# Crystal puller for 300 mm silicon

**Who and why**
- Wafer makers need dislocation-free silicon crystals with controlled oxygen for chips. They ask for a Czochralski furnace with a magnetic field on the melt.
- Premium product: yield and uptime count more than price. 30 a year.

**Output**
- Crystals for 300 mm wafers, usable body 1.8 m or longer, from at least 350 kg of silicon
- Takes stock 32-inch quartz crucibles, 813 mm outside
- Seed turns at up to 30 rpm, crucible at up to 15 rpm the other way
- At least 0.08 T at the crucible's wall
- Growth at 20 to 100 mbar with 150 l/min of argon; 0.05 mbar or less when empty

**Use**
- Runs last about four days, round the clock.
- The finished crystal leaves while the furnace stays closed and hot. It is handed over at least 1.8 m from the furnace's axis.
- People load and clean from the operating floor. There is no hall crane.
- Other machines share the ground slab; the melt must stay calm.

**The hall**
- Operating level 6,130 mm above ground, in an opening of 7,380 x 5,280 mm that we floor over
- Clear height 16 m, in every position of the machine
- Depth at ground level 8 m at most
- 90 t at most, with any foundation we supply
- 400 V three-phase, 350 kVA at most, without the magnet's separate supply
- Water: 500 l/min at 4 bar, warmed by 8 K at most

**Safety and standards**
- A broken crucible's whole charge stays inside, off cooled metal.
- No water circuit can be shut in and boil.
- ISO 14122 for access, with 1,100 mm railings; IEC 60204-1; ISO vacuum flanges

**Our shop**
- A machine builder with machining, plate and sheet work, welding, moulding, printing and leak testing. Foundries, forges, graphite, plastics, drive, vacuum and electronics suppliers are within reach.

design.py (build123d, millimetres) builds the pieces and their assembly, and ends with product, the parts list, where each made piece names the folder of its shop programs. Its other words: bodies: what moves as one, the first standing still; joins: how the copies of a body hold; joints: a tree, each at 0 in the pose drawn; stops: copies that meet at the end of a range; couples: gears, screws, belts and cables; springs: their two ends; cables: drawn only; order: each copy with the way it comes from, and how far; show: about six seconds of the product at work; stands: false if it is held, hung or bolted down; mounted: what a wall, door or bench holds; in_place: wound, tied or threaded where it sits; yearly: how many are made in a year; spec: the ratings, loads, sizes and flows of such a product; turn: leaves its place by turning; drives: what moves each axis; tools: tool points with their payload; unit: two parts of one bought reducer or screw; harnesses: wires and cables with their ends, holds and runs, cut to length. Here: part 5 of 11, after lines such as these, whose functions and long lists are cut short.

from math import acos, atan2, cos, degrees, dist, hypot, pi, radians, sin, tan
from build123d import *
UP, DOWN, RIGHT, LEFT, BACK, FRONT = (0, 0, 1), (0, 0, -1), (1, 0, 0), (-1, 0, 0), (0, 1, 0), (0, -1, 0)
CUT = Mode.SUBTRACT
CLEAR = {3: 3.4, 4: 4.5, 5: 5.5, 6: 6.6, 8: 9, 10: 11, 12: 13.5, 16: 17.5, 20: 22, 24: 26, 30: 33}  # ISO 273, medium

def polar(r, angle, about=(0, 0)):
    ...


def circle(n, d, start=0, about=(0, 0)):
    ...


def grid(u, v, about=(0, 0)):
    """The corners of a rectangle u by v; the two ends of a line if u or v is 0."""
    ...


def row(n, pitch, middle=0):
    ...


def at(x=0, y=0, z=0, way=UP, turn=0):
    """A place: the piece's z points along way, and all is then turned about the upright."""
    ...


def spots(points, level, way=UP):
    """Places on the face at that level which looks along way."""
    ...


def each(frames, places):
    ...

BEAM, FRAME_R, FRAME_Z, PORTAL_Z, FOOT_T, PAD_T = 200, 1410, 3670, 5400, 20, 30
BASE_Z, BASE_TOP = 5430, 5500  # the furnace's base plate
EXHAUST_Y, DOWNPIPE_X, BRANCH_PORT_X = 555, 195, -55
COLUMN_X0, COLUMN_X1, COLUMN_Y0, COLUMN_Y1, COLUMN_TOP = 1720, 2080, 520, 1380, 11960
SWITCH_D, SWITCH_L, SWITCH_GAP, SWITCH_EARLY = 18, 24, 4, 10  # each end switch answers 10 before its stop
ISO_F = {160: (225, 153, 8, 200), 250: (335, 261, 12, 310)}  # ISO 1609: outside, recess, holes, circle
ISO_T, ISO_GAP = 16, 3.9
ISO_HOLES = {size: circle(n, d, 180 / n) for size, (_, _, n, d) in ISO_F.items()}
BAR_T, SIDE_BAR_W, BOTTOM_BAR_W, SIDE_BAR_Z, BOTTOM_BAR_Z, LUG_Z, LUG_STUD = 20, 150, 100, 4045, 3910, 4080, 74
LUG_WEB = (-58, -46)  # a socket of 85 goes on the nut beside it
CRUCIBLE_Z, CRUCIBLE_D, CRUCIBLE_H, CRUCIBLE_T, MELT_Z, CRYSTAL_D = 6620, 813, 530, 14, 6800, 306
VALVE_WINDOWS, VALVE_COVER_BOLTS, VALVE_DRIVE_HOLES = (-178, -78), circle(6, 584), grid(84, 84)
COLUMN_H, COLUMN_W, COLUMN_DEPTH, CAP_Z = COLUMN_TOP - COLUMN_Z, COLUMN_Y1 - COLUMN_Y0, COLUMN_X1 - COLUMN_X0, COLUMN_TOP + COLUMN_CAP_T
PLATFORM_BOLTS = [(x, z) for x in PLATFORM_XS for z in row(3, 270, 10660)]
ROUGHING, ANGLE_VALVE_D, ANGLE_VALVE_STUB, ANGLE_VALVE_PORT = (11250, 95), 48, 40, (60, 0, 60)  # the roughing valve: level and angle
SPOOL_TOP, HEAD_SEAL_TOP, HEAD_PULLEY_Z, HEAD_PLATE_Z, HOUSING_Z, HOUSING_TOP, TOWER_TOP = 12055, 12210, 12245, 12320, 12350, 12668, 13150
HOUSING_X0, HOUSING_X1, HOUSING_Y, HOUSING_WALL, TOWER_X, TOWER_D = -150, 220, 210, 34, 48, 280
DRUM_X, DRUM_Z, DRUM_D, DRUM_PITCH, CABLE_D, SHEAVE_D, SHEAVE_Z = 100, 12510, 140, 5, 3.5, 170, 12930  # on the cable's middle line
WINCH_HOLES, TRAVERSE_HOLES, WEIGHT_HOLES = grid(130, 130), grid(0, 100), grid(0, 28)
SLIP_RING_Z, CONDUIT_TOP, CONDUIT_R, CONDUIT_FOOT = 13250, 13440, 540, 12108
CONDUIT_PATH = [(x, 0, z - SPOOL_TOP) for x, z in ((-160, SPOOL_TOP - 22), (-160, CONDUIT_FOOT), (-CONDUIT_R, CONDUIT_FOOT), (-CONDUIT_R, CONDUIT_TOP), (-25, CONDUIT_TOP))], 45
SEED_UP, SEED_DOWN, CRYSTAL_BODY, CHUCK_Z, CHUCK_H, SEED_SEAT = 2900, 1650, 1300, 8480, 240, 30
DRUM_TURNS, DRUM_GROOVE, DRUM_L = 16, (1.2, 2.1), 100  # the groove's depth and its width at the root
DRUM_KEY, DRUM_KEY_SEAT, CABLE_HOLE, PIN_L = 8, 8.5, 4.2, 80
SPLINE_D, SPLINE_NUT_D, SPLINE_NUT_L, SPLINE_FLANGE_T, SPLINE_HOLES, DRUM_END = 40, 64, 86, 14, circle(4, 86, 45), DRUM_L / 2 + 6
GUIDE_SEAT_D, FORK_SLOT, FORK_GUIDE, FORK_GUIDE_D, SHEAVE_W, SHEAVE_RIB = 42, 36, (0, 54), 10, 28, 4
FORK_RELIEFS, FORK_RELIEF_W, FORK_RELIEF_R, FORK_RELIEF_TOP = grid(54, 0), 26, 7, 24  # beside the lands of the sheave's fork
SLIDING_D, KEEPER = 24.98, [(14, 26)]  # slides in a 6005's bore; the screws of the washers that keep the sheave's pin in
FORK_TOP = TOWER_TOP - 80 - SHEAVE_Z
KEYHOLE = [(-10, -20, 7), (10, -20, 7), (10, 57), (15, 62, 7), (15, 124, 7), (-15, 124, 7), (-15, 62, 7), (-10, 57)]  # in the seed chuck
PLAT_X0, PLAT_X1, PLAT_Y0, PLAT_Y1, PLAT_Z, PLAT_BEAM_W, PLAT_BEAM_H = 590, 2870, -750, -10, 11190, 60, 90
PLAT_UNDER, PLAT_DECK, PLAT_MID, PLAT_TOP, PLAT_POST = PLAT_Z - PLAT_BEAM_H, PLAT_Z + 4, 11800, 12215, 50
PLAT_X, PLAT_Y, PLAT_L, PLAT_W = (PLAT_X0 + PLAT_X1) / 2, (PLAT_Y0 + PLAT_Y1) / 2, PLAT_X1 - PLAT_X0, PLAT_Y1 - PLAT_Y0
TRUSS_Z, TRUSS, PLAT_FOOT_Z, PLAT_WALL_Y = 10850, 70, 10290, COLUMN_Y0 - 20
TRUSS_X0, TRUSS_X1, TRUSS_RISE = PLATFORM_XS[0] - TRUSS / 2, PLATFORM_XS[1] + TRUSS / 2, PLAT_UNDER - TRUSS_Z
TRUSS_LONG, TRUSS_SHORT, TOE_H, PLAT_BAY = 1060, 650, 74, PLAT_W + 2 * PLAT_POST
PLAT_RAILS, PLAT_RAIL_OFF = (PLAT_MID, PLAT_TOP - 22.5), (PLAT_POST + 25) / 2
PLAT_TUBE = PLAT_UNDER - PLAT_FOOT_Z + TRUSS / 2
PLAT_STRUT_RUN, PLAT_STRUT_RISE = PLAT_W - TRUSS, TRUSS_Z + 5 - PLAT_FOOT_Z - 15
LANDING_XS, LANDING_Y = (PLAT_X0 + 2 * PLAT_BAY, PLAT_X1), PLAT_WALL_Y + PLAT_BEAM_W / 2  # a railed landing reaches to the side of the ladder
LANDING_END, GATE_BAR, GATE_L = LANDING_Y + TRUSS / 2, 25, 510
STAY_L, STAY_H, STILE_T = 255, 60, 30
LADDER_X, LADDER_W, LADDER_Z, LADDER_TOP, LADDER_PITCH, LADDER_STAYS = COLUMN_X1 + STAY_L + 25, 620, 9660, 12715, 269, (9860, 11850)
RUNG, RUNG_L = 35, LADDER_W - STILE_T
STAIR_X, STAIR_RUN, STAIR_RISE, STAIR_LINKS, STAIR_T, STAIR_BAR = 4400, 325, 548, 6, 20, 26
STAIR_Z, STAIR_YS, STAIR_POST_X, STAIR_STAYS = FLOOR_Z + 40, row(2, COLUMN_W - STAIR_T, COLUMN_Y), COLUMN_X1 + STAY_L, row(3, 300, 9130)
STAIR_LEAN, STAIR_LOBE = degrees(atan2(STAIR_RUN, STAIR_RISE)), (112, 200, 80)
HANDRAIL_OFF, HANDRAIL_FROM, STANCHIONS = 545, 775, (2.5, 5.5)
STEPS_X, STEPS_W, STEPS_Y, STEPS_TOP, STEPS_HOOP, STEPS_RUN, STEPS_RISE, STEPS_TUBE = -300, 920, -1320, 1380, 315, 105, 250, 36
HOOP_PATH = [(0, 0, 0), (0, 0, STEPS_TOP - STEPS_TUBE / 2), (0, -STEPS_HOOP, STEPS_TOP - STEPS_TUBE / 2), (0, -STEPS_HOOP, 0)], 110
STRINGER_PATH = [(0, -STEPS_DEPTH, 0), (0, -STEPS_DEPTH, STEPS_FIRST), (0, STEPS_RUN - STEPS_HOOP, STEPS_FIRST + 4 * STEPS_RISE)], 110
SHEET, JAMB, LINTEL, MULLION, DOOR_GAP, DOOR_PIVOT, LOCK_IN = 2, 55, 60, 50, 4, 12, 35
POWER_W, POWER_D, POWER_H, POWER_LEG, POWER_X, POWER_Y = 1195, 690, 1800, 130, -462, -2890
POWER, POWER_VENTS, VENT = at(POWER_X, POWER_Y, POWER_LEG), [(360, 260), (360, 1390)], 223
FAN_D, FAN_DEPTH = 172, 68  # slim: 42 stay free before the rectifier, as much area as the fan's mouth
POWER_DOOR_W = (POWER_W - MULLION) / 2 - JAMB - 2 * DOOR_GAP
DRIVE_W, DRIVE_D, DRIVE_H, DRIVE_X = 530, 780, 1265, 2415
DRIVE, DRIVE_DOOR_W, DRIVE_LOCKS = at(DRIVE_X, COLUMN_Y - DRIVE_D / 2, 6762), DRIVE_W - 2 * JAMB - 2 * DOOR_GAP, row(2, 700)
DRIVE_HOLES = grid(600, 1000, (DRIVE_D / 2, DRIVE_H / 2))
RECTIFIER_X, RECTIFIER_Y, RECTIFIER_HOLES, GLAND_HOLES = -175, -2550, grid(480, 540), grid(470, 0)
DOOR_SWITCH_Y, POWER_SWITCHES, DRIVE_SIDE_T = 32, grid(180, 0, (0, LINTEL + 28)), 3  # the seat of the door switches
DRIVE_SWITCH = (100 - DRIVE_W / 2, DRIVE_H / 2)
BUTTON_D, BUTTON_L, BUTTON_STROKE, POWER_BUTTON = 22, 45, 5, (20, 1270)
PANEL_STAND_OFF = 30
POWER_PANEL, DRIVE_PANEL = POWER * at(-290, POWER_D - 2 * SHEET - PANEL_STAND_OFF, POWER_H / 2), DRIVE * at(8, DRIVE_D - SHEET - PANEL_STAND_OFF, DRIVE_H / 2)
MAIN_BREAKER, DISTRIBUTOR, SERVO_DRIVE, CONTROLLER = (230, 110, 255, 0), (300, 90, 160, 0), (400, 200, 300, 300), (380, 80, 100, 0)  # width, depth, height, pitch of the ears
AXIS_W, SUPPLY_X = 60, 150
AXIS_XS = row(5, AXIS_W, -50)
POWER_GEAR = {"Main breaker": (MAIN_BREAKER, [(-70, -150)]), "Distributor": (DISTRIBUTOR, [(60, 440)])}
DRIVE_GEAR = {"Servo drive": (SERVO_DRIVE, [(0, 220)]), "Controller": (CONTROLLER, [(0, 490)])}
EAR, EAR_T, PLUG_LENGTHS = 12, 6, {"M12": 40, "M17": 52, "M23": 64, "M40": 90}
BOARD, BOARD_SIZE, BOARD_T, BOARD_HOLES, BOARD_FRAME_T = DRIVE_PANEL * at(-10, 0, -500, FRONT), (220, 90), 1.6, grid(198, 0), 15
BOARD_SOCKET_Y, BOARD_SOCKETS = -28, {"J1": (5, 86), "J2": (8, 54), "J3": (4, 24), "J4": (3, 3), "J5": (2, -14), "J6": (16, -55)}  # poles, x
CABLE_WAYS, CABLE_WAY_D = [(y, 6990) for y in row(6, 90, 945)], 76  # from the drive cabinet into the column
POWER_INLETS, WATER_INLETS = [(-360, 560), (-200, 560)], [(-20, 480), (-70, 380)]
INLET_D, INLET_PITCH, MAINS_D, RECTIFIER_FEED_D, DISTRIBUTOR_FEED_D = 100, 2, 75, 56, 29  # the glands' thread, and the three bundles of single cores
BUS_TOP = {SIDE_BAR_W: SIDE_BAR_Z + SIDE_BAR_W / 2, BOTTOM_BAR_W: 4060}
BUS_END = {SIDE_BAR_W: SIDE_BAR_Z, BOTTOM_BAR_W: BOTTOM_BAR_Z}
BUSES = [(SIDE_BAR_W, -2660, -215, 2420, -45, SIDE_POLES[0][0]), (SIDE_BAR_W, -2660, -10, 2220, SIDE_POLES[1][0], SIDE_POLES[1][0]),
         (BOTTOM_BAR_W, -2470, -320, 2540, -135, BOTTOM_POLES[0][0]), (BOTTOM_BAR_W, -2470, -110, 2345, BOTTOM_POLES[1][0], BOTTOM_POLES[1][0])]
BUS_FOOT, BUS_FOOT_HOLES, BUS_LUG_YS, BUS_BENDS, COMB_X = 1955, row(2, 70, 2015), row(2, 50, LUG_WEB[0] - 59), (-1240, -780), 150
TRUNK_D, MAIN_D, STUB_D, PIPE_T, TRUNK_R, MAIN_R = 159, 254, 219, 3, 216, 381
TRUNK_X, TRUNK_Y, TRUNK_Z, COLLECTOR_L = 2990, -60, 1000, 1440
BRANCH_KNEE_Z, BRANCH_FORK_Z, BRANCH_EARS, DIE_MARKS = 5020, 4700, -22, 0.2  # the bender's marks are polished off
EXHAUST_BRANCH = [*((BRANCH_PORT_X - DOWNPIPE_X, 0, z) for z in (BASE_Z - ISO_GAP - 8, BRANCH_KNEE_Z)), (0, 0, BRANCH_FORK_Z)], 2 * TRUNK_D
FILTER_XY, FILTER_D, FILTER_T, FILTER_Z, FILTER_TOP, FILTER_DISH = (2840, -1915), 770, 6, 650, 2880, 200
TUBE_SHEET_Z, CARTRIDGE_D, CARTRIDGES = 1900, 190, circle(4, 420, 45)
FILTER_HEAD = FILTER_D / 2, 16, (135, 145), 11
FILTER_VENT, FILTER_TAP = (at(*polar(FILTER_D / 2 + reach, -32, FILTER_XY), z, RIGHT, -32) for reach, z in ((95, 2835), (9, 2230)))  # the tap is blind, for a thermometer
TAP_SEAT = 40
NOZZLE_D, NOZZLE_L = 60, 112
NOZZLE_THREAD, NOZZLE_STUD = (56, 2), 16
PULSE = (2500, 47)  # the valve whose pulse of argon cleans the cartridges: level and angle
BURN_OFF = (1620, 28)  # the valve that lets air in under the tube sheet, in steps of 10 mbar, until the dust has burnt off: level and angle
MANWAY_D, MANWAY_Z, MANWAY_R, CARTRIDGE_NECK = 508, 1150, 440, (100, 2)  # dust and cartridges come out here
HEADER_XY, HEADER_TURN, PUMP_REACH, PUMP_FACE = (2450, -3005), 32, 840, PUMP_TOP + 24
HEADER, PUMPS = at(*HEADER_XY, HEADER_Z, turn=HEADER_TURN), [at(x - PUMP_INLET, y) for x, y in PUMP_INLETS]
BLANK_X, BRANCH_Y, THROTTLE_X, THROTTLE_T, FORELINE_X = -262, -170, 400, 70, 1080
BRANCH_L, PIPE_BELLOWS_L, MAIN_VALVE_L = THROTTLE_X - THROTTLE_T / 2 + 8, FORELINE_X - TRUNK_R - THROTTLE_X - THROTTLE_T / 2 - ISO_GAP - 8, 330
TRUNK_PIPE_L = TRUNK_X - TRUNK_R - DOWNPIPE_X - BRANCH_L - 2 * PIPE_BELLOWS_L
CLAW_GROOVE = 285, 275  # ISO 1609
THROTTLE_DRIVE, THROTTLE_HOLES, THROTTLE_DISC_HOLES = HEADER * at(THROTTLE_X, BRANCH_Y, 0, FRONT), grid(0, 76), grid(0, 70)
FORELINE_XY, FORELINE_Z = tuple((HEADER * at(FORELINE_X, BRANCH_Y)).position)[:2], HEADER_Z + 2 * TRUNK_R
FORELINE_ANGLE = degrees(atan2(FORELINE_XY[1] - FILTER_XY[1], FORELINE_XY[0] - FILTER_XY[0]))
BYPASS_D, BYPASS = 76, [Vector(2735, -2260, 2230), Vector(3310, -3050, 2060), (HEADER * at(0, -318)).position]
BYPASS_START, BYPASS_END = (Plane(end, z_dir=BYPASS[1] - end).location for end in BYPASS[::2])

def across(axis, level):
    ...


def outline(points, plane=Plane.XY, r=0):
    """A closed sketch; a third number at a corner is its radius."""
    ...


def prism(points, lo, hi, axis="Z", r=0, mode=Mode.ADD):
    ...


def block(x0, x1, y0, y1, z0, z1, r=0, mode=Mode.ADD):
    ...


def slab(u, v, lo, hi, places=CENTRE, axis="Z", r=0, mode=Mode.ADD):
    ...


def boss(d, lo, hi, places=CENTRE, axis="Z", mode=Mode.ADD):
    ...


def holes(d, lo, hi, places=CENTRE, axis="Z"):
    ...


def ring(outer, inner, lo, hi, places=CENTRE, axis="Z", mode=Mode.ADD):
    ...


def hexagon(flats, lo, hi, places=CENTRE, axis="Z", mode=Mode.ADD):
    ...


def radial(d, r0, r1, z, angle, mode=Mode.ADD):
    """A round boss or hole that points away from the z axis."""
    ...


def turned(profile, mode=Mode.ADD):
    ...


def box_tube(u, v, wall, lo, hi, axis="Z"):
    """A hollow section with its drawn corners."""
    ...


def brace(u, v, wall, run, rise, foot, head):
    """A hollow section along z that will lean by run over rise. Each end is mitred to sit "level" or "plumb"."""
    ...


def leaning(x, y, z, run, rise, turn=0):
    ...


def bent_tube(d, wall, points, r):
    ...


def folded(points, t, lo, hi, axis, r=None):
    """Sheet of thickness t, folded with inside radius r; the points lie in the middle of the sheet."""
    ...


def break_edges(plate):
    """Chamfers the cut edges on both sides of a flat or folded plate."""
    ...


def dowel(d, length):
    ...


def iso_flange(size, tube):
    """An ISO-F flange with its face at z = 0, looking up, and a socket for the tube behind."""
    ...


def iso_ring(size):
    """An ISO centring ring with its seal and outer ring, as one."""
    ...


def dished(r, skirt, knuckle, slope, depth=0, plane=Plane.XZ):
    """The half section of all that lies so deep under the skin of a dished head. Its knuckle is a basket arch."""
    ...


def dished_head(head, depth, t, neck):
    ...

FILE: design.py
def fork_blank():
    y, ear = PIN_L / 2, FORK_GUIDE[1] + 14
    with BuildPart() as p:
        prism([(-y, -25), (y, -25), (y, FORK_TOP - 16, 7), (ear, FORK_TOP - 16), (ear, FORK_TOP), (-y, FORK_TOP)], -25, 25, "X")
        slab(SHEAVE_W + 0.1, 60, -25, 25, axis="X", mode=CUT)
        slab(FORK_SLOT, 88, -25, 25, grid(0, 112), "X", 9, CUT)
    return p.part


def make_sheave_fork():
    """Its ear slides on a pin in the tower's cap, which aims the sheave within 0.1 degree and takes no weight from the load cell.
    A land on each cheek meets a bearing's inner ring, and sets the groove over the guide.
    """
    blank = fork_blank()
    with BuildPart() as p:
        add(blank)
        slab(FORK_RELIEF_W, FORK_SLOT, -25, FORK_RELIEF_TOP, FORK_RELIEFS, r=FORK_RELIEF_R, mode=CUT)
        holes(FORK_GUIDE_D + 0.2, FORK_TOP - 16, FORK_TOP, [FORK_GUIDE])
        holes(25, -PIN_L / 2, PIN_L / 2, axis="Y")
        holes(8, -PIN_L / 2, PIN_L / 2, KEEPER, "Y")
        holes(16, FORK_TOP - 26, FORK_TOP)
    return p.part


def make_pin_25x80():
    """Of tolerance h8. The sheave's inner rings stand still under their load, so it goes through them and the fork by hand."""
    return dowel(SLIDING_D, PIN_L)


def make_sheave():
    """Twice the crystal's weight, 9 kN, bears on its two bearings, which are pressed against a rib."""
    r = (SHEAVE_D - CABLE_D) / 2
    half = [(r, 1.2), (r + 7, 5), (r + 7, SHEAVE_W / 2), (23.5, SHEAVE_W / 2), (23.5, SHEAVE_RIB / 2), (21, SHEAVE_RIB / 2)]
    with BuildPart() as p:
        turned([*half, *((u, -v) for u, v in half[::-1])])
    return p.part


def make_bearing_outer_ring():
    with BuildPart() as p:
        ring(47, 42, 0, 12)
        ring(42, 32.1, 0.5, 11.5)
    return p.part


def make_bearing_inner_ring():
    with BuildPart() as p:
        ring(32, 25, 0, 12)
    return p.part


def drum_keyway():
    """The floor of the keyway (DIN 6885), which is open at the shaft's end."""
    return outline([(y * DRUM_KEY / 2, HOUSING_Y + z) for y, z in ((-1, 30), (1, 30), (1, 135), (-1, 135))], across("X", DRUM_KEY_SEAT), 3.5)


def make_drum_shaft():
    """A ball spline: it turns the drum, and lets it roll along under the whole torque with about 100 N.
    The motor's bearing is pressed on at the bench. The far end is ground to g6, and slides into its bearing in the housing's blind seat.
    """
    inner = HOUSING_Y - HOUSING_WALL
    with BuildPart() as p:
        boss(SPLINE_D, 10 - inner, inner - 40)
        holes(6, -inner, inner, circle(4, SPLINE_D))
        boss(31, -inner, inner)
        boss(25, inner, HOUSING_Y + 125)
        boss(SLIDING_D, -inner - 12, -inner)
        chamfer(p.faces().sort_by(Axis.Z)[0].edges(), 1)
        extrude(drum_keyway(), DRUM_KEY, dir=RIGHT, mode=CUT)
    return p.part


def make_spline_nut():
    with BuildPart() as p:
        boss(106, 0, SPLINE_FLANGE_T)
        boss(SPLINE_NUT_D, -SPLINE_NUT_L, 0)
        holes(SPLINE_D + 0.1, -SPLINE_NUT_L, SPLINE_FLANGE_T)
        boss(5.9, -SPLINE_NUT_L, SPLINE_FLANGE_T, circle(4, SPLINE_D))  # its rows of balls
        holes(CLEAR[10], 0, SPLINE_FLANGE_T, SPLINE_HOLES)
    return p.part


def make_cable_guide():
    """The cable runs clear by 2 all round, and meets the bush only if it swings. The collar keeps what lies on the housing's floor from the four vents."""
    r = GUIDE_SEAT_D / 2 + 0.02
    with BuildPart() as p:
        turned([(7, -24), (r - 0.5, -24), (r, -22), (r, 0), (r + 4, 0), (r + 4, 15), (7, 15), (4, 3), (4, -12)])
        holes(7.5, -24, 15, circle(4, 28))
    return p.part


def drum_blank():
    root, half = DRUM_D - CABLE_D, DRUM_TURNS * DRUM_PITCH / 2
    with BuildPart() as p:
        boss(root - 1, -DRUM_L / 2, DRUM_L / 2)
        boss(root + 2 * DRUM_GROOVE[0], -half, half)
        boss(70, -145, 0)
        for z in (-DRUM_L / 2 - 6, DRUM_L / 2):
            boss(DRUM_D + 14, z, z + 6)
        holes(SPLINE_D + 4, -145, DRUM_END)
        holes(SPLINE_NUT_D + 0.05, DRUM_END - SPLINE_NUT_L - 2, DRUM_END)
        holes(10, DRUM_END - 26, DRUM_END, SPLINE_HOLES)
        holes(CABLE_HOLE, DRUM_L / 2, DRUM_L / 2 + 6, [(0, DRUM_D / 2 + 1)])  # the cable's end is swaged behind it; four turns always stay on
    return p.part


def make_drum():
    """Its threaded hub shifts it by one groove a turn, so the cable always leaves it at y = 0."""
    (depth, tip), r, start = DRUM_GROOVE, (DRUM_D - CABLE_D) / 2, -(DRUM_TURNS + 1) * DRUM_PITCH / 2
    mouth = tip / 2 + (depth + 0.5) * tan(radians(30))
    with BuildPart() as turn:
        with BuildLine():
            path = Helix(DRUM_PITCH, DRUM_PITCH, r)
        with BuildSketch(Plane.XZ):
            Polygon((r, -tip / 2), (r + depth + 0.5, -mouth), (r + depth + 0.5, mouth), (r, tip / 2), align=None)
        sweep(path=path, is_frenet=True)
    blank = drum_blank()
    with BuildPart() as p:
        add(blank)
        for k in range(DRUM_TURNS + 1):
            add(Pos(Z=start + k * DRUM_PITCH) * turn.part, mode=CUT)
    return p.part


def make_traverse_nut():
    with BuildPart() as p:
        boss(120, 0, 14)
        boss(84, 0, 92)
        holes(70, 0, 92)
        holes(73, 0, 56)
        holes(CLEAR[8], 0, 14, TRAVERSE_HOLES)
    return p.part


def make_winch_motor_case():
    with BuildPart() as p:
        slab(160, 160, 0, 120, r=14)
        block(-170, 70, -165, -70, 10, 110, 12)
        holes(45.1, 0, 120)
        holes(102, 39.95, 80.05)
        holes(CLEAR[10], 0, 120, WINCH_HOLES)
        holes(18, 20, 120, WINCH_HOLES)
        slab(84, 84, -330, -170, [(-122, 60)], "X", 12)
        boss(64, -375, -330, [(-122, 60)], "X")
        ring(46.98, 25.1, -22, 0)  # the seal's cartridge, with an O-ring in its rim
    return p.part


def make_winch_hollow_shaft():
    with BuildPart() as p:
        boss(45, 2, 125)
        boss(100, 40, 80)
        holes(25, 0, 125)
        block(DRUM_KEY_SEAT + 0.1, 14, -DRUM_KEY / 2, DRUM_KEY / 2, 35, 125)
    return p.part


def make_head_amplifier():
    with BuildPart() as p:
        slab(64, 380, 0, 320, r=4)
        slab(16, 14, 30, 290, [(-32, y) for y in row(9, 28)], mode=CUT)
        holes(8, 0, 20, grid(0, 160))
        boss(50, -52, -30, [(y, z) for y in row(2, 310) for z in row(3, 95, 160)], "X")
    return p.part


def make_head_terminal_box():
    with BuildPart() as p:
        slab(80, 110, 0, 175, r=6)
        holes(8, 0, 20, grid(0, 50, (20, -20)))
    return p.part


def make_balance_weight():
    with BuildPart() as p:
        slab(20, 50, 0, 310)
        holes(8, 0, 22, WEIGHT_HOLES)
    return p.part


def make_slip_ring_rotor():
    with BuildPart() as p:
        boss(20, -18, 0)
        boss(58, 0, SLIP_RING_Z - TOWER_TOP - 2)
        boss(30, 0, 200)
        boss(50, 140, 180)
    return p.part


def make_slip_ring_stator():
    foot, top = SLIP_RING_Z - TOWER_TOP, CONDUIT_TOP - TOWER_TOP
    with BuildPart() as p:
        boss(76, foot, top - 30)
        slab(100, 40, top - 30, top)
        holes(30.1, foot, 202)
        holes(52, 139.95, 180.05)
        holes(20, -50, 10, [(0, top)], "X")
        boss(20, 10, 55, [(0, top)], "X")
    return p.part


def make_head_conduit():
    """Takes the wires round the turning head, and keeps the slip ring's stator still."""
    with BuildPart() as p:
        bent_tube(20, 2, *CONDUIT_PATH)
    return p.part


def make_conduit_clip():
    with BuildPart() as p:
        block(-62, 16, -16, 16, -11, 11, 12)
        holes(20, -11, 11)
        block(0, 16, -10, 10, -11, 11, mode=CUT)
        holes(16, -11, 11, [(-42, 0)])
    return p.part


def make_seed_chuck():
    """The seed hangs by its head, which goes in through the keyhole."""
    with BuildPart() as p:
        turned([(10, 0), (20, 0), (32, 50), (32, CHUCK_H - 60), (20, CHUCK_H - 60), (20, CHUCK_H - 90), (19, CHUCK_H - 90), (19, CHUCK_H - 95), (15, CHUCK_H - 95),
                (15, SEED_SEAT), (10, SEED_SEAT)])
        prism(KEYHOLE, 0, 40, "X", mode=CUT)
    return p.part


def make_cable_socket():
    """Takes the cable's swaged ball."""
    with BuildPart() as p:
        turned([(6, -25), (20, -25), (20, 0), (32, 0), (32, 12), (10, 60), (2, 60), (2, 18), (6, 18)])
    return p.part


def make_silicon_crystal():
    seed = CHUCK_Z - MELT_Z - 1
    with BuildPart() as p:
        turned([(0, 0), (CRYSTAL_D / 2, 0), (CRYSTAL_D / 2, CRYSTAL_BODY, 40), (3, CRYSTAL_BODY + 90), (3, seed - 50), (10, seed - 30), (10, seed + SEED_SEAT),
                (15, seed + SEED_SEAT), (15, seed + 60), (0, seed + 60)])
    return p.part


# ---- Yellow platform


def make_platform_wall_plate():
    with BuildPart() as p:
        block(-55, 55, 0, 20, -45, PLAT_Z - PLAT_FOOT_Z)
        holes(CLEAR[16], 0, 20, [(0, z - PLAT_FOOT_Z) for _, z in PLATFORM_BOLTS[:3]], "Y")
    return p.part


def make_platform_cantilever():
    with BuildPart() as p:
        box_tube(TRUSS, TRUSS, 4, 0, PLAT_WALL_Y - PLAT_Y1 - TRUSS / 2, "Y")
    return p.part


def make_platform_tube():
    with BuildPart() as p:
        box_tube(TRUSS, TRUSS, 4, 0, PLAT_TUBE)
    return p.part


def make_platform_short_tube():
    with BuildPart() as p:
        box_tube(TRUSS, TRUSS, 4, 0, TRUSS_X1 - TRUSS_X0)
    return p.part


def make_platform_strut():
    with BuildPart() as p:
        brace(60, 60, 4, PLAT_STRUT_RUN, PLAT_STRUT_RISE, "plumb", "plumb")
    return p.part


def make_platform_long_raker():
    with BuildPart() as p:
        brace(60, 60, 4, TRUSS_LONG, TRUSS_RISE, "plumb", "level")
    return p.part


def make_platform_short_raker():
    with BuildPart() as p:
        brace(60, 60, 4, TRUSS_SHORT, TRUSS_RISE, "plumb", "level")
    return p.part


def make_platform_beam():
    with BuildPart() as p:
        box_tube(PLAT_BEAM_W, PLAT_BEAM_H, 4, -(PLAT_L - TRUSS) / 2, (PLAT_L - TRUSS) / 2, "X")
    return p.part


def make_platform_floor():
    """A pan whose edges are folded up as toe boards, but for the landing's end at the gate."""
    t, gap = PLAT_DECK - PLAT_Z, 8
    m, edge = t / 2, PLAT_POST / 2 + 1.5 * t
    x, y, side, far = PLAT_L / 2 + edge, PLAT_W / 2 + edge, LANDING_XS[0] - PLAT_X - edge, LANDING_END - PLAT_Y
    with BuildPart() as p:
        folded([(-y, TOE_H), (-y, m), (y - gap, m)], t, gap - x, x - gap, "X")
        folded([(0, m), (y, m), (y, TOE_H)], t, gap - x, side, "X")
        folded([(-x, TOE_H), (-x, m), (0, m)], t, gap - y, y - gap, "Y")
        folded([(side + gap, m), (x, m), (x, TOE_H)], t, gap - y, far, "Y")  # the landing
        folded([(side, TOE_H), (side, m), (x - gap, m)], t, y + TOE_H, far, "Y")
        break_edges(p.part)
    return p.part


def make_platform_shelf():
    with BuildPart() as p:
        folded([(2, -55), (2, 0), (420, 0), (420, -55)], 4, 0, 690, "X")
    return p.part


def make_platform_post():
    with BuildPart() as p:
        box_tube(PLAT_POST, PLAT_POST, 4, 0, PLAT_TOP - PLAT_DECK)
    return p.part


def platform_rail(span):
    with BuildPart() as p:
        box_tube(25, 45, 2.5, -(span + PLAT_POST) / 2, (span + PLAT_POST) / 2, "X")
    return p.part


def make_platform_front_rail():
    return platform_rail(PLAT_L)


def make_platform_end_rail():
    return platform_rail(PLAT_W)


def make_gate_hinge():
    """Its barrel holds the spring that shuts the gate."""
    half = (PLAT_RAILS[1] - PLAT_RAILS[0] - 45) / 2 - 0.1
    with BuildPart() as p:
        boss(GATE_BAR + 9, -half, half)
        block(GATE_BAR / 2 - 6, GATE_BAR / 2, 0, PLAT_POST + 5, -half, half)
        holes(GATE_BAR + 0.2, -half, half)
    return p.part


def make_gate():
    """Opens toward the platform only: its striker falls against the post."""
    height = PLAT_RAILS[1] - PLAT_RAILS[0]
    with BuildPart() as p:
        boss(GATE_BAR, -(height + 45) / 2, (height + 45) / 2, [(0, 0), (-GATE_L, 0)])
        slab(GATE_BAR - 1, 45, -GATE_L, 0, grid(0, height), "X")
        block(-GATE_L - 60, -GATE_L, GATE_BAR / 2 - 6, GATE_BAR / 2, -40, 40)
    return p.part


# ---- Ladder and stair


def make_ladder_stile():
    """Two stays hold it off the column."""
    with BuildPart() as p:
        slab(50, STILE_T, 0, LADDER_TOP - LADDER_Z)
        slab(STILE_T, STAY_H, COLUMN_X1 - LADDER_X, 0, [(0, z - LADDER_Z) for z in LADDER_STAYS], "X")
        break_edges(p.part)
    return p.part


def make_ladder_rung():
    with BuildPart() as p:
        box_tube(RUNG, RUNG, 3, -RUNG_L / 2, RUNG_L / 2, "Y")
    return p.part


def oval(a, b, r):
    """Four arcs about the half axes a and b; those at the ends of b have the radius r."""
    flank = (a * a + (b - r) ** 2 - r * r) / (2 * (a - r))
    x, y = r * (flank - a) / (flank - r), (b - r) * flank / (flank - r)
    corners, crowns = [(x, -y), (x, y), (-x, y), (-x, -y), (x, -y)], [(a, 0), (0, b), (-a, 0), (0, -b)]
    return Face(Wire([Edge.make_three_point_arc(*points) for points in zip(corners, crowns, corners[1:])]))


def make_stair_stringer():
    """A chain of waisted loops, cut from plate, with a seat for a tread between each two."""
    nodes = [(-k * STAIR_RUN, k * STAIR_RISE) for k in range(STAIR_LINKS + 1)]
    lobes = [(-(k + f) * STAIR_RUN, (k + f) * STAIR_RISE) for k in range(STAIR_LINKS) for f in (0.29, 0.71)]
    post = STAIR_POST_X + 20 - STAIR_X
    with BuildPart() as p:
        with BuildSketch(across("Y", -STAIR_T / 2)):
            with Locations(*lobes):
                add(oval(*STAIR_LOBE), rotation=STAIR_LEAN)
                add(oval(*(size - STAIR_BAR for size in STAIR_LOBE)), rotation=STAIR_LEAN, mode=CUT)
            with Locations(*nodes[1:]):
                Rectangle(130, 30)
            with Locations((0, -15)):
                Rectangle(110, 50)
            with Locations(((post + nodes[-1][0]) / 2, nodes[-1][1])):
                Rectangle(nodes[-1][0] - post, 30)
            with Locations((post + 100, nodes[-1][1] + 240)):
                RectangleRounded(196, 490, 38)
                RectangleRounded(168, 462, 24, mode=CUT)
            for k in STANCHIONS:
                with Locations(Location(polar((HANDRAIL_OFF + 45) / 2, STAIR_LEAN, (-k * STAIR_RUN, k * STAIR_RISE)), STAIR_LEAN)):
                    Rectangle(HANDRAIL_OFF - 105, 45)
        extrude(amount=STAIR_T, dir=BACK)
        break_edges(p.part)
    return p.part


def make_stair_tread():
    with BuildPart() as p:
        box_tube(120, 25, 2.5, STAIR_T - COLUMN_W / 2, COLUMN_W / 2 - STAIR_T, "Y")
    return p.part


# ---- Steps


def steps_tube(points, r):
    with BuildLine() as path:
        FilletPolyline(*points, radius=r)
    with BuildSketch(Plane(points[0])) as sketch:
        RectangleRounded(STEPS_TUBE, STEPS_TUBE, 4)
        RectangleRounded(STEPS_TUBE - 4, STEPS_TUBE - 4, 2, mode=CUT)
    sweep(sketch.sketch, path.wire())


def make_steps_hoop():
    with BuildPart() as p:
        steps_tube(*HOOP_PATH)
    return p.part


def make_steps_stringer():
    with BuildPart() as p:
        steps_tube(*STRINGER_PATH)
        split(bisect_by=across("Y", -STEPS_HOOP - STEPS_TUBE / 2), keep=Keep.TOP)
    return p.part


def make_steps_tread():
    with BuildPart() as p:
        folded([(-12, -36), (-12, 0), (220, 0), (220, -36)], 3, (STEPS_TUBE - STEPS_W) / 2, (STEPS_W - STEPS_TUBE) / 2, "X")
    return p.part


def make_steps_cross_rail():
    with BuildPart() as p:
        box_tube(30, 30, 2.5, (STEPS_TUBE - STEPS_W) / 2, (STEPS_W - STEPS_TUBE) / 2, "X")
    return p.part


def make_steps_side_rail():
    with BuildPart() as p:
        box_tube(30, 30, 2.5, STEPS_TUBE / 2 - STEPS_HOOP, -STEPS_TUBE / 2, "Y")
    return p.part


# ---- Cabinets


def cabinet_door(width, height, locks):
    """Its origin lies on its pivot, halfway up."""
    z, y = height / 2 - DOOR_GAP - SHEET / 2, SHEET / 2 - DOOR_PIVOT
    with BuildPart() as p:
        folded([(16, -z), (y, -z), (y, z), (16, z)], SHEET, -DOOR_PIVOT, width - DOOR_PIVOT, "X")
        holes(8.2, -height, height)
        slab(32, 4 * SHEET, -DOOR_PIVOT, 20, grid(0, 2 * z, (width - DOOR_PIVOT, 0)), "Y", mode=CUT)
        prism([(-DOOR_PIVOT, 8), (-DOOR_PIVOT, 16), (0, 16)], -height, height, mode=CUT)
        holes(22, -DOOR_PIVOT, 0, [(width - DOOR_PIVOT - LOCK_IN, level) for level in locks], "Y")
    return p.part


def make_power_cabinet_leg():
    with BuildPart() as p:
        folded([(100, 3), (3, 3), (3, 100)], 6, 0, POWER_LEG - 12, "Z")
    return p.part


def make_power_cabinet_floor():
    with BuildPart() as p:
        block(-POWER_W / 2, POWER_W / 2, 0, POWER_D, -12, 0, 4)
        holes(INLET_D, -12, 0, POWER_INLETS)
        holes(80, -12, 0, WATER_INLETS)
        holes(12, -12, 0, grid(480, 540, (RECTIFIER_X - POWER_X, RECTIFIER_Y - POWER_Y)))
    return p.part


def make_cable_gland():
    """Keeps the cables off the floor's edge; its insert grips them, and takes their pull."""
    with BuildPart() as p:
        boss(INLET_D - 0.3, -16, 0)  # class 6g
        hexagon(115, 0, 16)
        boss(110, 16, 70)
        holes(90, -16, 45)
        holes(MAINS_D, 45, 70)
    return p.part


def make_power_cabinet_side():
    m = SHEET / 2
    with BuildPart() as p:
        folded([(JAMB, m), (m, m), (m, POWER_D - m), (JAMB, POWER_D - m)], SHEET, 0, POWER_H, "Z")
        slab(VENT, VENT, 0, SHEET, POWER_VENTS, "X", mode=CUT)
    return p.part


def make_power_cabinet_back():
    with BuildPart() as p:
        block(10 - POWER_W / 2, POWER_W / 2 - 10, -2 * SHEET, -SHEET, 0, POWER_H)
        holes(BUTTON_D, -2 * SHEET, 0, [POWER_BUTTON], "Y")
    return p.part


def make_power_cabinet_lintel():
    """Carries the door pins; its upstand is the doors' stop, and holds their switches."""
    with BuildPart() as p:
        folded([(4, 0), (4, LINTEL - 2), (30, LINTEL - 2), (30, LINTEL + 50)], 4, 6 - POWER_W / 2, POWER_W / 2 - 6, "X")
        holes(SWITCH_D, DOOR_SWITCH_Y - 4, DOOR_SWITCH_Y, POWER_SWITCHES, "Y")
        holes(12, LINTEL - 12, LINTEL, grid(POWER_W - 2 * (JAMB + DOOR_GAP + DOOR_PIVOT), 0, (0, DOOR_PIVOT)))
    return p.part


def make_power_cabinet_mullion():
    with BuildPart() as p:
        box_tube(MULLION, 20, 2, LINTEL, POWER_H - LINTEL)
    return p.part


def make_power_cabinet_roof():
    gland = (RECTIFIER_X - POWER_X, RECTIFIER_Y - POWER_Y - 25)
    with BuildPart() as p:
        block(-POWER_W / 2, POWER_W / 2, 0, POWER_D, 0, 6, 4)
        slab(430, 340, 0, 6, [gland], r=10, mode=CUT)
        holes(6, 0, 6, grid(470, 0, gland))
        holes(20, 0, 6, [(-395, 130)])
    return p.part


def make_power_cabinet_cowl():
    with BuildPart() as p:
        folded([(-70, 0), (-70, 22), (70, 22), (70, 0)], SHEET, -130, 130, "Y")
    return p.part


def make_power_lamp():
    with BuildPart() as p:
        boss(20, -25, 0)
        boss(70, 0, 8)
        boss(34, 8, 75)
        fillet(p.edges().sort_by(Axis.Z)[-1], 12)
    return p.part


def make_mounting_plate():
    with BuildPart() as p:
        folded([(-245, -1.5), (-220, -1.5), (-220, -28.5), (220, -28.5), (220, -1.5), (245, -1.5)], 3, -575, 575, "Z")
        holes(6, -30, 0, ears(POWER_GEAR) + ears(DRIVE_GEAR), "Y")
        with Locations(*each([DRIVE_PANEL.inverse() * BOARD], spots(BOARD_HOLES, 0))), Locations((0, 0, PANEL_STAND_OFF)):
            Cylinder(3, 10, mode=CUT)
    return p.part


def ears(gear):
    return [place for (_, _, height, pitch), middles in gear.values() for middle in middles for place in grid(pitch, height + 2 * EAR, middle)]


def panel_unit(width, depth, height, pitch):
    """A case that is screwed to a mounting plate by its ears."""
    slab(width - 1, height, -depth, 0, axis="Y", r=3)
    slab(30, height + 4 * EAR, -EAR_T, 0, grid(pitch, 0), "Y", 5)
    holes(CLEAR[6], -EAR_T, 0, grid(pitch, height + 2 * EAR), "Y")


def make_main_breaker():
    with BuildPart() as p:
        panel_unit(*MAIN_BREAKER)
        slab(30, 20, -MAIN_BREAKER[1] - 45, 0, axis="Y", r=4)
    return p.part


def make_distributor():
    with BuildPart() as p:
        panel_unit(*DISTRIBUTOR)
        slab(40, 10, -DISTRIBUTOR[1] - 14, 0, [(x, 0) for x in row(4, 70)], "Y", 2)
    return p.part


def make_servo_drive():
    """Five double-axis modules and the supply module, with its isolator's handle, on one backplane."""
    _, depth, height, _ = SERVO_DRIVE
    with BuildPart() as p:
        panel_unit(*SERVO_DRIVE)
        slab(1, height, -depth, -20, [(x + AXIS_W / 2, 0) for x in AXIS_XS], "Y", mode=CUT)
        slab(12, 44, -depth - 22, 0, [(SUPPLY_X, 0)], "Y", 4)
    return p.part


def make_controller():
    with BuildPart() as p:
        panel_unit(*CONTROLLER)
    return p.part


def make_board_frame():
    """Carries the interlock board by its rim, clear of the mounting plate."""
    with BuildPart() as p:
        slab(*BOARD_SIZE, 0, BOARD_FRAME_T, r=4)
        slab(BOARD_SIZE[0] - 44, BOARD_SIZE[1] - 16, 0, BOARD_FRAME_T, r=6, mode=CUT)
        slab(BOARD_SIZE[0] - 16, 18, 0, BOARD_FRAME_T, [(0, BOARD_SOCKET_Y)], r=6, mode=CUT)
        holes(CLEAR[6], 0, BOARD_FRAME_T, BOARD_HOLES)
    return p.part


def make_interlock_board():
    """Six relays that release heater and drives, whatever the controller's program does."""
    with BuildPart() as p:
        slab(*BOARD_SIZE, 0, BOARD_T)
        holes(CLEAR[6], 0, BOARD_T, BOARD_HOLES)
    return p.part


def make_power_door():
    return cabinet_door(POWER_DOOR_W, POWER_H - 2 * LINTEL, [0])


def make_cabinet_fan():
    """The lower two blow in, the upper two out."""
    with BuildPart() as p:
        slab(255, 255, 0, 8, r=6)
        slab(VENT, VENT, -30, 0)
        slab(12, 215, 2, 8, [(x, 0) for x in row(9, 24)], mode=CUT)
        boss(FAN_D, -FAN_DEPTH, -30)
    return p.part


def make_rectifier():
    middle = (RECTIFIER_X, RECTIFIER_Y)
    with BuildPart() as p:
        slab(540, 580, POWER_LEG, POWER_LEG + 12, [middle], r=10)
        slab(400, 480, POWER_LEG, 1780, [middle], r=6)
        holes(CLEAR[12], 0, 200, grid(480, 540, middle))
        for width, y, x, *_ in BUSES:
            slab(BAR_T, width, 1780, BUS_FOOT + 120, [(x + BAR_T, y)])
            holes(12, x, x + 2 * BAR_T, [(y, z) for z in BUS_FOOT_HOLES], "X")
    return p.part


def make_gland_plate():
    with BuildPart() as p:
        slab(500, 380, 0, 6, r=10)
        holes(CLEAR[6], 0, 6, GLAND_HOLES)
        for width, y, x, *_ in BUSES:
            slab(BAR_T + 4, width + 4, 0, 6, [(x + BAR_T - RECTIFIER_X, y - RECTIFIER_Y + 25)], r=3, mode=CUT)
    return p.part


def make_cabinet_bracket():
    with BuildPart() as p:
        slab(40, 680, 0, DRIVE_X - DRIVE_W / 2 - COLUMN_X1)
        holes(12, 0, 45, grid(0, 600))
    return p.part


def make_drive_cabinet_shell():
    x, m = (DRIVE_W - SHEET) / 2, SHEET / 2
    with BuildPart() as p:
        folded([(DRIVE_SIDE_T - DRIVE_W / 2, DRIVE_D - m), (x, DRIVE_D - m), (x, m), (DRIVE_W / 2 - JAMB, m)], SHEET, 0, DRIVE_H, "Z")
    return p.part

def make_drive_cabinet_side():
    """Its front edge lies behind the door, as its stop and as the catch of its locks; a tab there holds the door switch."""
    m = DRIVE_SIDE_T / 2
    x, front, tab = m - DRIVE_W / 2, SHEET + m, DOOR_SWITCH_Y - m
    lip = x + JAMB + DOOR_GAP + 10
    with BuildPart() as p:
        folded([(lip, 22), (lip, front), (x, front), (x, DRIVE_D)], DRIVE_SIDE_T, 0, DRIVE_H, "Z")
        folded([(lip, 22), (lip, tab), (DRIVE_SWITCH[0] + 20, tab)], DRIVE_SIDE_T, DRIVE_SWITCH[1] - 25, DRIVE_SWITCH[1] + 25, "Z")
        holes(SWITCH_D, tab - m, tab + m, [DRIVE_SWITCH], "Y")
        holes(CLEAR[12], -DRIVE_W, 0, DRIVE_HOLES, "X")
        holes(CABLE_WAY_D, -DRIVE_W, 0, [(y - DRIVE.position.Y, z - DRIVE.position.Z) for y, z in CABLE_WAYS], "X")
    return p.part


def make_cable_bushing():
    """Closes the gap between column and drive cabinet, and keeps the cables off the steel's edges."""
    with BuildPart() as p:
        slab(100, 560, 0, DRIVE_X - DRIVE_W / 2 - COLUMN_X1, r=12)
        holes(CABLE_WAY_D - 6, 0, DRIVE_W, [(0, y) for y in row(len(CABLE_WAYS), CABLE_WAYS[1][0] - CABLE_WAYS[0][0])])
    return p.part


def make_stop_switch():
    with BuildPart() as p:
        boss(BUTTON_D, -BUTTON_L, 0)
        boss(60, 0, 2)
        boss(30, 2, 14)
        holes(12.1, -20, 14)
        holes(16.2, -8 - BUTTON_STROKE, -4)
    return p.part


def make_stop_button():
    with BuildPart() as p:
        boss(12, -8, 14 + BUTTON_STROKE)
        boss(16, -8, -4)
        boss(40, 14 + BUTTON_STROKE, 33)
        fillet(p.edges().sort_by(Axis.Z)[-1], 7)
    return p.part


def make_drive_cabinet_end():
    with BuildPart() as p:
        block(-DRIVE_W / 2, DRIVE_W / 2, 0, DRIVE_D, 0, 4, 4)
        holes(12, 0, 4, [(DRIVE_W / 2 - JAMB - DOOR_GAP - DOOR_PIVOT, DOOR_PIVOT)])
    return p.part


def make_drive_door():
    return cabinet_door(DRIVE_DOOR_W, DRIVE_H, DRIVE_LOCKS)


def make_door_pin():
    with BuildPart() as p:
        boss(12, -6, DOOR_GAP - 0.1)
        boss(8, 0, DOOR_GAP + 10)
        chamfer(p.edges().sort_by(Axis.Z)[-1], 1)
    return p.part


def make_lock_housing():
    with BuildPart() as p:
        boss(22, -4, 20)
        hexagon(27, SHEET, 8)
        holes(12.1, -4, 20)
        holes(16.2, 3.95, 10.05)
    return p.part


def make_lock_cam():
    with BuildPart() as p:
        boss(12, -3, 26)
        boss(16, 4, 10)
        block(-9, LOCK_IN + 20, -9, 9, 22.1, 26, 4)
    return p.part


# ---- Busbars. Each is welded to its riser and then insulated with epoxy, but for its contact faces


def riser_way(width, _, foot, jog, x, *__):
    return [(foot, BUS_FOOT), (foot, jog), (x, jog), (x, BUS_TOP[width])]


def bus_riser(width, y, foot, jog, x, _):
    with BuildPart() as p:
        folded(riser_way(width, y, foot, jog, x), BAR_T, -width / 2, width / 2, "Y")
        holes(CLEAR[12], foot - BAR_T, x + BAR_T, [(0, z) for z in BUS_FOOT_HOLES], "X")
    return p.part


def bus_run(width, y, _, jog, x, pole):
    """Stands on edge. The bottom heater's bars step down to pass under the others."""
    first, last, top, end = y - width / 2, LUG_WEB[0] - 4, BUS_TOP[width], BUS_END[width]
    way = [(x + BAR_T, first), *([(x + BAR_T, BUS_BENDS[0]), (pole + BAR_T, BUS_BENDS[1])] if x != pole else []), (pole + BAR_T, last)]
    with BuildPart() as p:
        folded(way, BAR_T, end - width / 2, top, "Z", 40)
        if top > end + width / 2:
            block(-600, 600, first, BUS_BENDS[0] - 140, 0, top - width, mode=CUT)
            block(-600, 600, BUS_BENDS[0] - 40, last, end + width / 2, top, mode=CUT)
        holes(12, pole, pole + 2 * BAR_T, [(u, end) for u in BUS_LUG_YS], "X")
    return p.part


def make_left_side_heater_riser():
    return bus_riser(*BUSES[0])


def make_right_side_heater_riser():
    return bus_riser(*BUSES[1])


def make_left_bottom_heater_riser():
    return bus_riser(*BUSES[2])


def make_right_bottom_heater_riser():
    return bus_riser(*BUSES[3])


def make_left_side_heater_busbar():
    return bus_run(*BUSES[0])


def make_right_side_heater_busbar():
    return bus_run(*BUSES[1])


def make_left_bottom_heater_busbar():
    return bus_run(*BUSES[2])


def make_right_bottom_heater_busbar():
    return bus_run(*BUSES[3])


def make_electrode_lug():
    foot = BOTTOM_BAR_Z - LUG_Z - 35
    with BuildPart() as p:
        block(-30, 30, LUG_WEB[1], 32, -30, 0)
        block(-30, 30, *LUG_WEB, foot, 0)
        block(-BAR_T / 2, BAR_T / 2, LUG_WEB[0] - 114, LUG_WEB[0], foot, 0)
        holes(36.5, -30, 0)
        holes(CLEAR[12], -BAR_T, BAR_T, [(y, z - LUG_Z) for y in BUS_LUG_YS for z in BUS_END.values()], "X")
    return p.part


def make_busbar_comb():
    """Carries the bars over the frame."""
    with BuildPart() as p:
        prism([(-380, 0), (380, 0), (380, 25), (330, 25, 6), (330, 340), (-330, 340), (-330, 25, 6), (-380, 25)], -20, 20, "Y")
        holes(CLEAR[10], 0, 25, grid(710, 0))
        for width, *_, x, _ in BUSES:
            seat = x + BAR_T - COMB_X, BUS_TOP[width] - width - FRAME_Z
            slab(BAR_T + 1, 40, seat[1], 340, [(seat[0], 0)], mode=CUT)
            slab(BAR_T + 14, 14, -20, 20, [(seat[0], seat[1] + 7)], "Y", 6, CUT)
    return p.part


# ---- Exhaust


def pipe(d, length, t=PIPE_T):
    with BuildPart() as p:
        ring(d, d - 2 * t, 0, length)
    return p.part


def branch(d, main, length):
    """A pipe along z that is set into a main pipe along y."""
    with BuildPart() as p:
        ring(d, d - 2 * PIPE_T, 0, length)
        holes(main - 2 * PIPE_T, -d, d, axis="Y")
    return p.part


def elbow(d, r):
    """Starts at the origin along z, and ends along x."""
    with BuildPart() as p:
        with BuildSketch():
            Circle(d / 2)
            Circle(d / 2 - PIPE_T, mode=CUT)
        revolve(axis=Axis((r, 0, 0), BACK), revolution_arc=90)
    return p.part


def make_centring_ring_160():
    return iso_ring(160)


def make_pipe_flange_160():
    return iso_flange(160, TRUNK_D)


def make_downpipe():
    run, rise = BRANCH_PORT_X - DOWNPIPE_X, BRANCH_KNEE_Z - BRANCH_FORK_Z
    with BuildPart() as p:
        add(branch(TRUNK_D, MAIN_D, BASE_Z - ISO_GAP - 8 - TRUNK_Z))
        with Locations(leaning(0, 0, BRANCH_FORK_Z - TRUNK_Z, run, rise) * at(z=125)):
            Cylinder(TRUNK_D / 2 - 2 * PIPE_T, 250, mode=CUT)
    return p.part


def make_exhaust_branch():
    with BuildPart() as p:
        bent_tube(TRUNK_D - 2 * DIE_MARKS, 2 * PIPE_T - DIE_MARKS, *EXHAUST_BRANCH)
        holes(TRUNK_D, BRANCH_FORK_Z - 200, BRANCH_KNEE_Z + 100)
        split(bisect_by=Plane.YZ.offset(BRANCH_EARS), keep=Keep.BOTTOM)
    return p.part


def make_collector():
    with BuildPart() as p:
        ring(MAIN_D, MAIN_D - 2 * PIPE_T, -COLLECTOR_L / 2, COLLECTOR_L / 2, axis="Y")
        holes(TRUNK_D, 0, MAIN_D, grid(0, 2 * EXHAUST_Y))
        holes(TRUNK_D, 0, MAIN_D, [(TRUNK_Y, 0)], "X")
    return p.part


def make_trunk_elbow():
    return elbow(TRUNK_D, TRUNK_R)


def make_exhaust_pipe():
    return pipe(TRUNK_D, TRUNK_PIPE_L)


# ---- Filter


def make_filter_shell():
    home = at(-FILTER_XY[0], -FILTER_XY[1], -FILTER_Z)
    with BuildPart() as p:
        ring(FILTER_D, FILTER_D - 2 * FILTER_T, 0, FILTER_TOP - FILTER_Z)
        radial(TRUNK_D, 300, 400, FORELINE_Z - FILTER_Z, FORELINE_ANGLE, CUT)
        for z, angle in (BURN_OFF, PULSE):
            radial(ANGLE_VALVE_D, 300, 400, z - FILTER_Z, angle, CUT)
        holes(MANWAY_D, 0, FILTER_D, [(0, MANWAY_Z - FILTER_Z)], "X")
        holes(TRUNK_D, 0, FILTER_D, [(TRUNK_X - FILTER_XY[0], TRUNK_Z - FILTER_Z)], "Y")
        for place, d in ((BYPASS_START, BYPASS_D), (FILTER_VENT, NOZZLE_D)):
            with Locations(home * place):
                Cylinder(d / 2, 240, mode=CUT)
        with Locations(home * FILTER_TAP):
            Cylinder(TAP_SEAT / 2, 20, mode=CUT)  # a spot face
    return p.part


def make_filter_manway():
    with BuildPart() as p:
        ring(610, MANWAY_D - 16, -25, 0)
        ring(MANWAY_D, MANWAY_D - 16, -165, 0)
        holes(10, -25, 0, VALVE_COVER_BOLTS)
    return p.part


def make_filter_head():
    with BuildPart() as p:
        dished_head(FILTER_HEAD, 0, FILTER_T, NOZZLE_D)
    return p.part


def make_flanged_nozzle():
    """The filter's are plugged: the dust is drawn off through the lowest, the others take a leak detector or a borescope. The manifold's take the water mains."""
    r = NOZZLE_D / 2
    with BuildPart() as p:
        turned([(r - 3, 0), (65, 0), (65, -24), (r, -24), (r, -NOZZLE_L), (r - 3, -NOZZLE_L)])
        holes(NOZZLE_THREAD[0], -20, 0)
    return p.part


def make_nozzle_plug():
    with BuildPart() as p:
        boss(NOZZLE_THREAD[0], -NOZZLE_STUD, 0)
        boss(64, 0, 5)
        hexagon(32, -8, 5, mode=CUT)
    return p.part


def make_filter_lug():
    with BuildPart() as p:
        prism([(225, 100), (330, 60), (330, 215, 40), (245, 215, 40)], -6, 6, "Y")
        holes(36, -6, 6, [(290, 180)], "Y")
        revolve(dished(*FILTER_HEAD), Axis.Z, mode=CUT)
    return p.part


def make_filter_leg():
    with BuildPart() as p:
        block(FILTER_D / 2 - 50, FILTER_D / 2 + 20, -10, 10, 0, FILTER_Z + 150)
        holes(FILTER_D, FILTER_Z, FILTER_Z + 150)
        block(0, FILTER_D / 2 + 3, -10, 10, FILTER_Z - 135, FILTER_Z + 10, mode=CUT)  # clears the head and its seam
    return p.part


def make_tube_sheet():
    with BuildPart() as p:
        boss(FILTER_D - 2 * FILTER_T - 0.2, -10, 0)
        holes(CARTRIDGE_NECK[0], -10, 0, CARTRIDGES)
    return p.part


def make_filter_cartridge():
    """Is screwed into the tube sheet from below, through the manway; the flow presses its gasket home."""
    with BuildPart() as p:
        boss(CARTRIDGE_D, -660, 0)
        boss(CARTRIDGE_NECK[0] - 0.3, 0, 12)  # class 6g
        holes(88, -640, 12)
    return p.part


# ---- Foreline and pumps


def make_main_valve():
    """Shuts the furnace off for its leak test, while the pull chamber is roughed, and when a pump, the air or the supply fails."""
    with BuildPart() as p:
        boss(TRUNK_D, 0, MAIN_VALVE_L)
        boss(205, 90, 190)
        boss(50, 0, 150, [(0, 140)], "Y")
        block(-170, 70, 140, 250, 80, 200, 12)
        holes(TRUNK_D - 2 * PIPE_T, 0, MAIN_VALVE_L)
    return p.part


def make_pipe_bellows():
    """One keeps the pumps' shaking from the filter; two in the trunk let the downpipes grow."""
    with BuildPart() as p:
        ring(TRUNK_D, TRUNK_D - 2 * PIPE_T, 0, PIPE_BELLOWS_L)
        ring(TRUNK_D + 26, TRUNK_D - 2 * PIPE_T, 140, PIPE_BELLOWS_L - 60)
    return p.part


def make_throttle_body():
    """Sets the furnace pressure. ISO-F160 toward the filter."""
    face = THROTTLE_T / 2
    with BuildPart() as p:
        boss(ISO_F[160][0], -face, face)
        block(-55, 55, -170, 0, -face, face)
        fillet(p.edges().filter_by(Axis.Z).group_by(Axis.Y)[1], 12)
        holes(TRUNK_D - 6, -face, face)
        holes(ISO_F[160][1], face - 4.5, face)
        holes(TRUNK_D, -face, 8 - face)
        holes(10, -face, face, ISO_HOLES[160])
        revolve(outline([(0, -170), (10.025, -170), (10.025, 97), (0, 103)]), Axis.Y, mode=CUT)
        holes(8, -170, -148, grid(76, 0), "Y")
    return p.part


def make_throttle_disc():
    """Lies on the flat of the valve's shaft."""
    with BuildPart() as p:
        boss(TRUNK_D - 7, -3, 3, axis="Y")
        holes(CLEAR[6], -3, 3, THROTTLE_DISC_HOLES, "Y")
    return p.part


def make_throttle_motor_case():
    with BuildPart() as p:
        slab(66, 104, 170, 182, r=8)
        boss(56, 182, 250)
        block(-60, 60, -130, 130, 250, 460, 20)
        block(-62, -54, -75, 30, 270, 400, mode=CUT)
        holes(20.1, 170, 300)
        holes(42, 269.95, 300.05)
        holes(CLEAR[8], 170, 182, THROTTLE_HOLES)
    return p.part


def make_throttle_motor_shaft():
    with BuildPart() as p:
        boss(20, -90, 300)
        boss(40, 270, 300)
        block(-10, 10, -3, 10, 3 - TRUNK_D / 2, TRUNK_D / 2 - 3, mode=CUT)
        holes(6, -10, 0, THROTTLE_DISC_HOLES, "Y")
    return p.part


def make_pump_header():
    half = PUMP_REACH - MAIN_R
    with BuildPart() as p:
        ring(MAIN_D, MAIN_D - 2 * PIPE_T, -half, half, axis="Y")
        holes(TRUNK_D, 0, MAIN_D, [(BRANCH_Y, 0)], "X")
        holes(STUB_D, -MAIN_D, 0, axis="X")
        holes(40, -MAIN_D, 0, [(0, -215)])
        holes(28, 0, MAIN_D, [(-BRANCH_Y, 0)], "X")
        with Locations(HEADER.inverse() * BYPASS_END * at(z=130)):
            Cylinder(BYPASS_D / 2, 120, mode=CUT)
    return p.part


def make_header_collar():
    with BuildPart() as p:
        ring(292, MAIN_D, -22, 22, axis="Y")
        ring(292, 276, -6, 6, axis="Y", mode=CUT)
    return p.part


def make_branch_pipe():
    return branch(TRUNK_D, MAIN_D, BRANCH_L)


def make_cleaning_stub():
    return branch(STUB_D, MAIN_D, -BLANK_X - 12)


def iso_k250(bore):
    """An ISO-K250 flange with its face at z = 0, looking up."""
    with BuildPart() as p:
        boss(290, -12, 0)
        ring(*CLAW_GROOVE, -12, -10, mode=CUT)
        holes(ISO_F[250][1], -4.5, 0)
        if bore:
            holes(bore, -12, 0)
    return p.part


def make_cleaning_flange():
    return iso_k250(STUB_D - 2 * PIPE_T)


def make_cleaning_blank():
    return iso_k250(0)
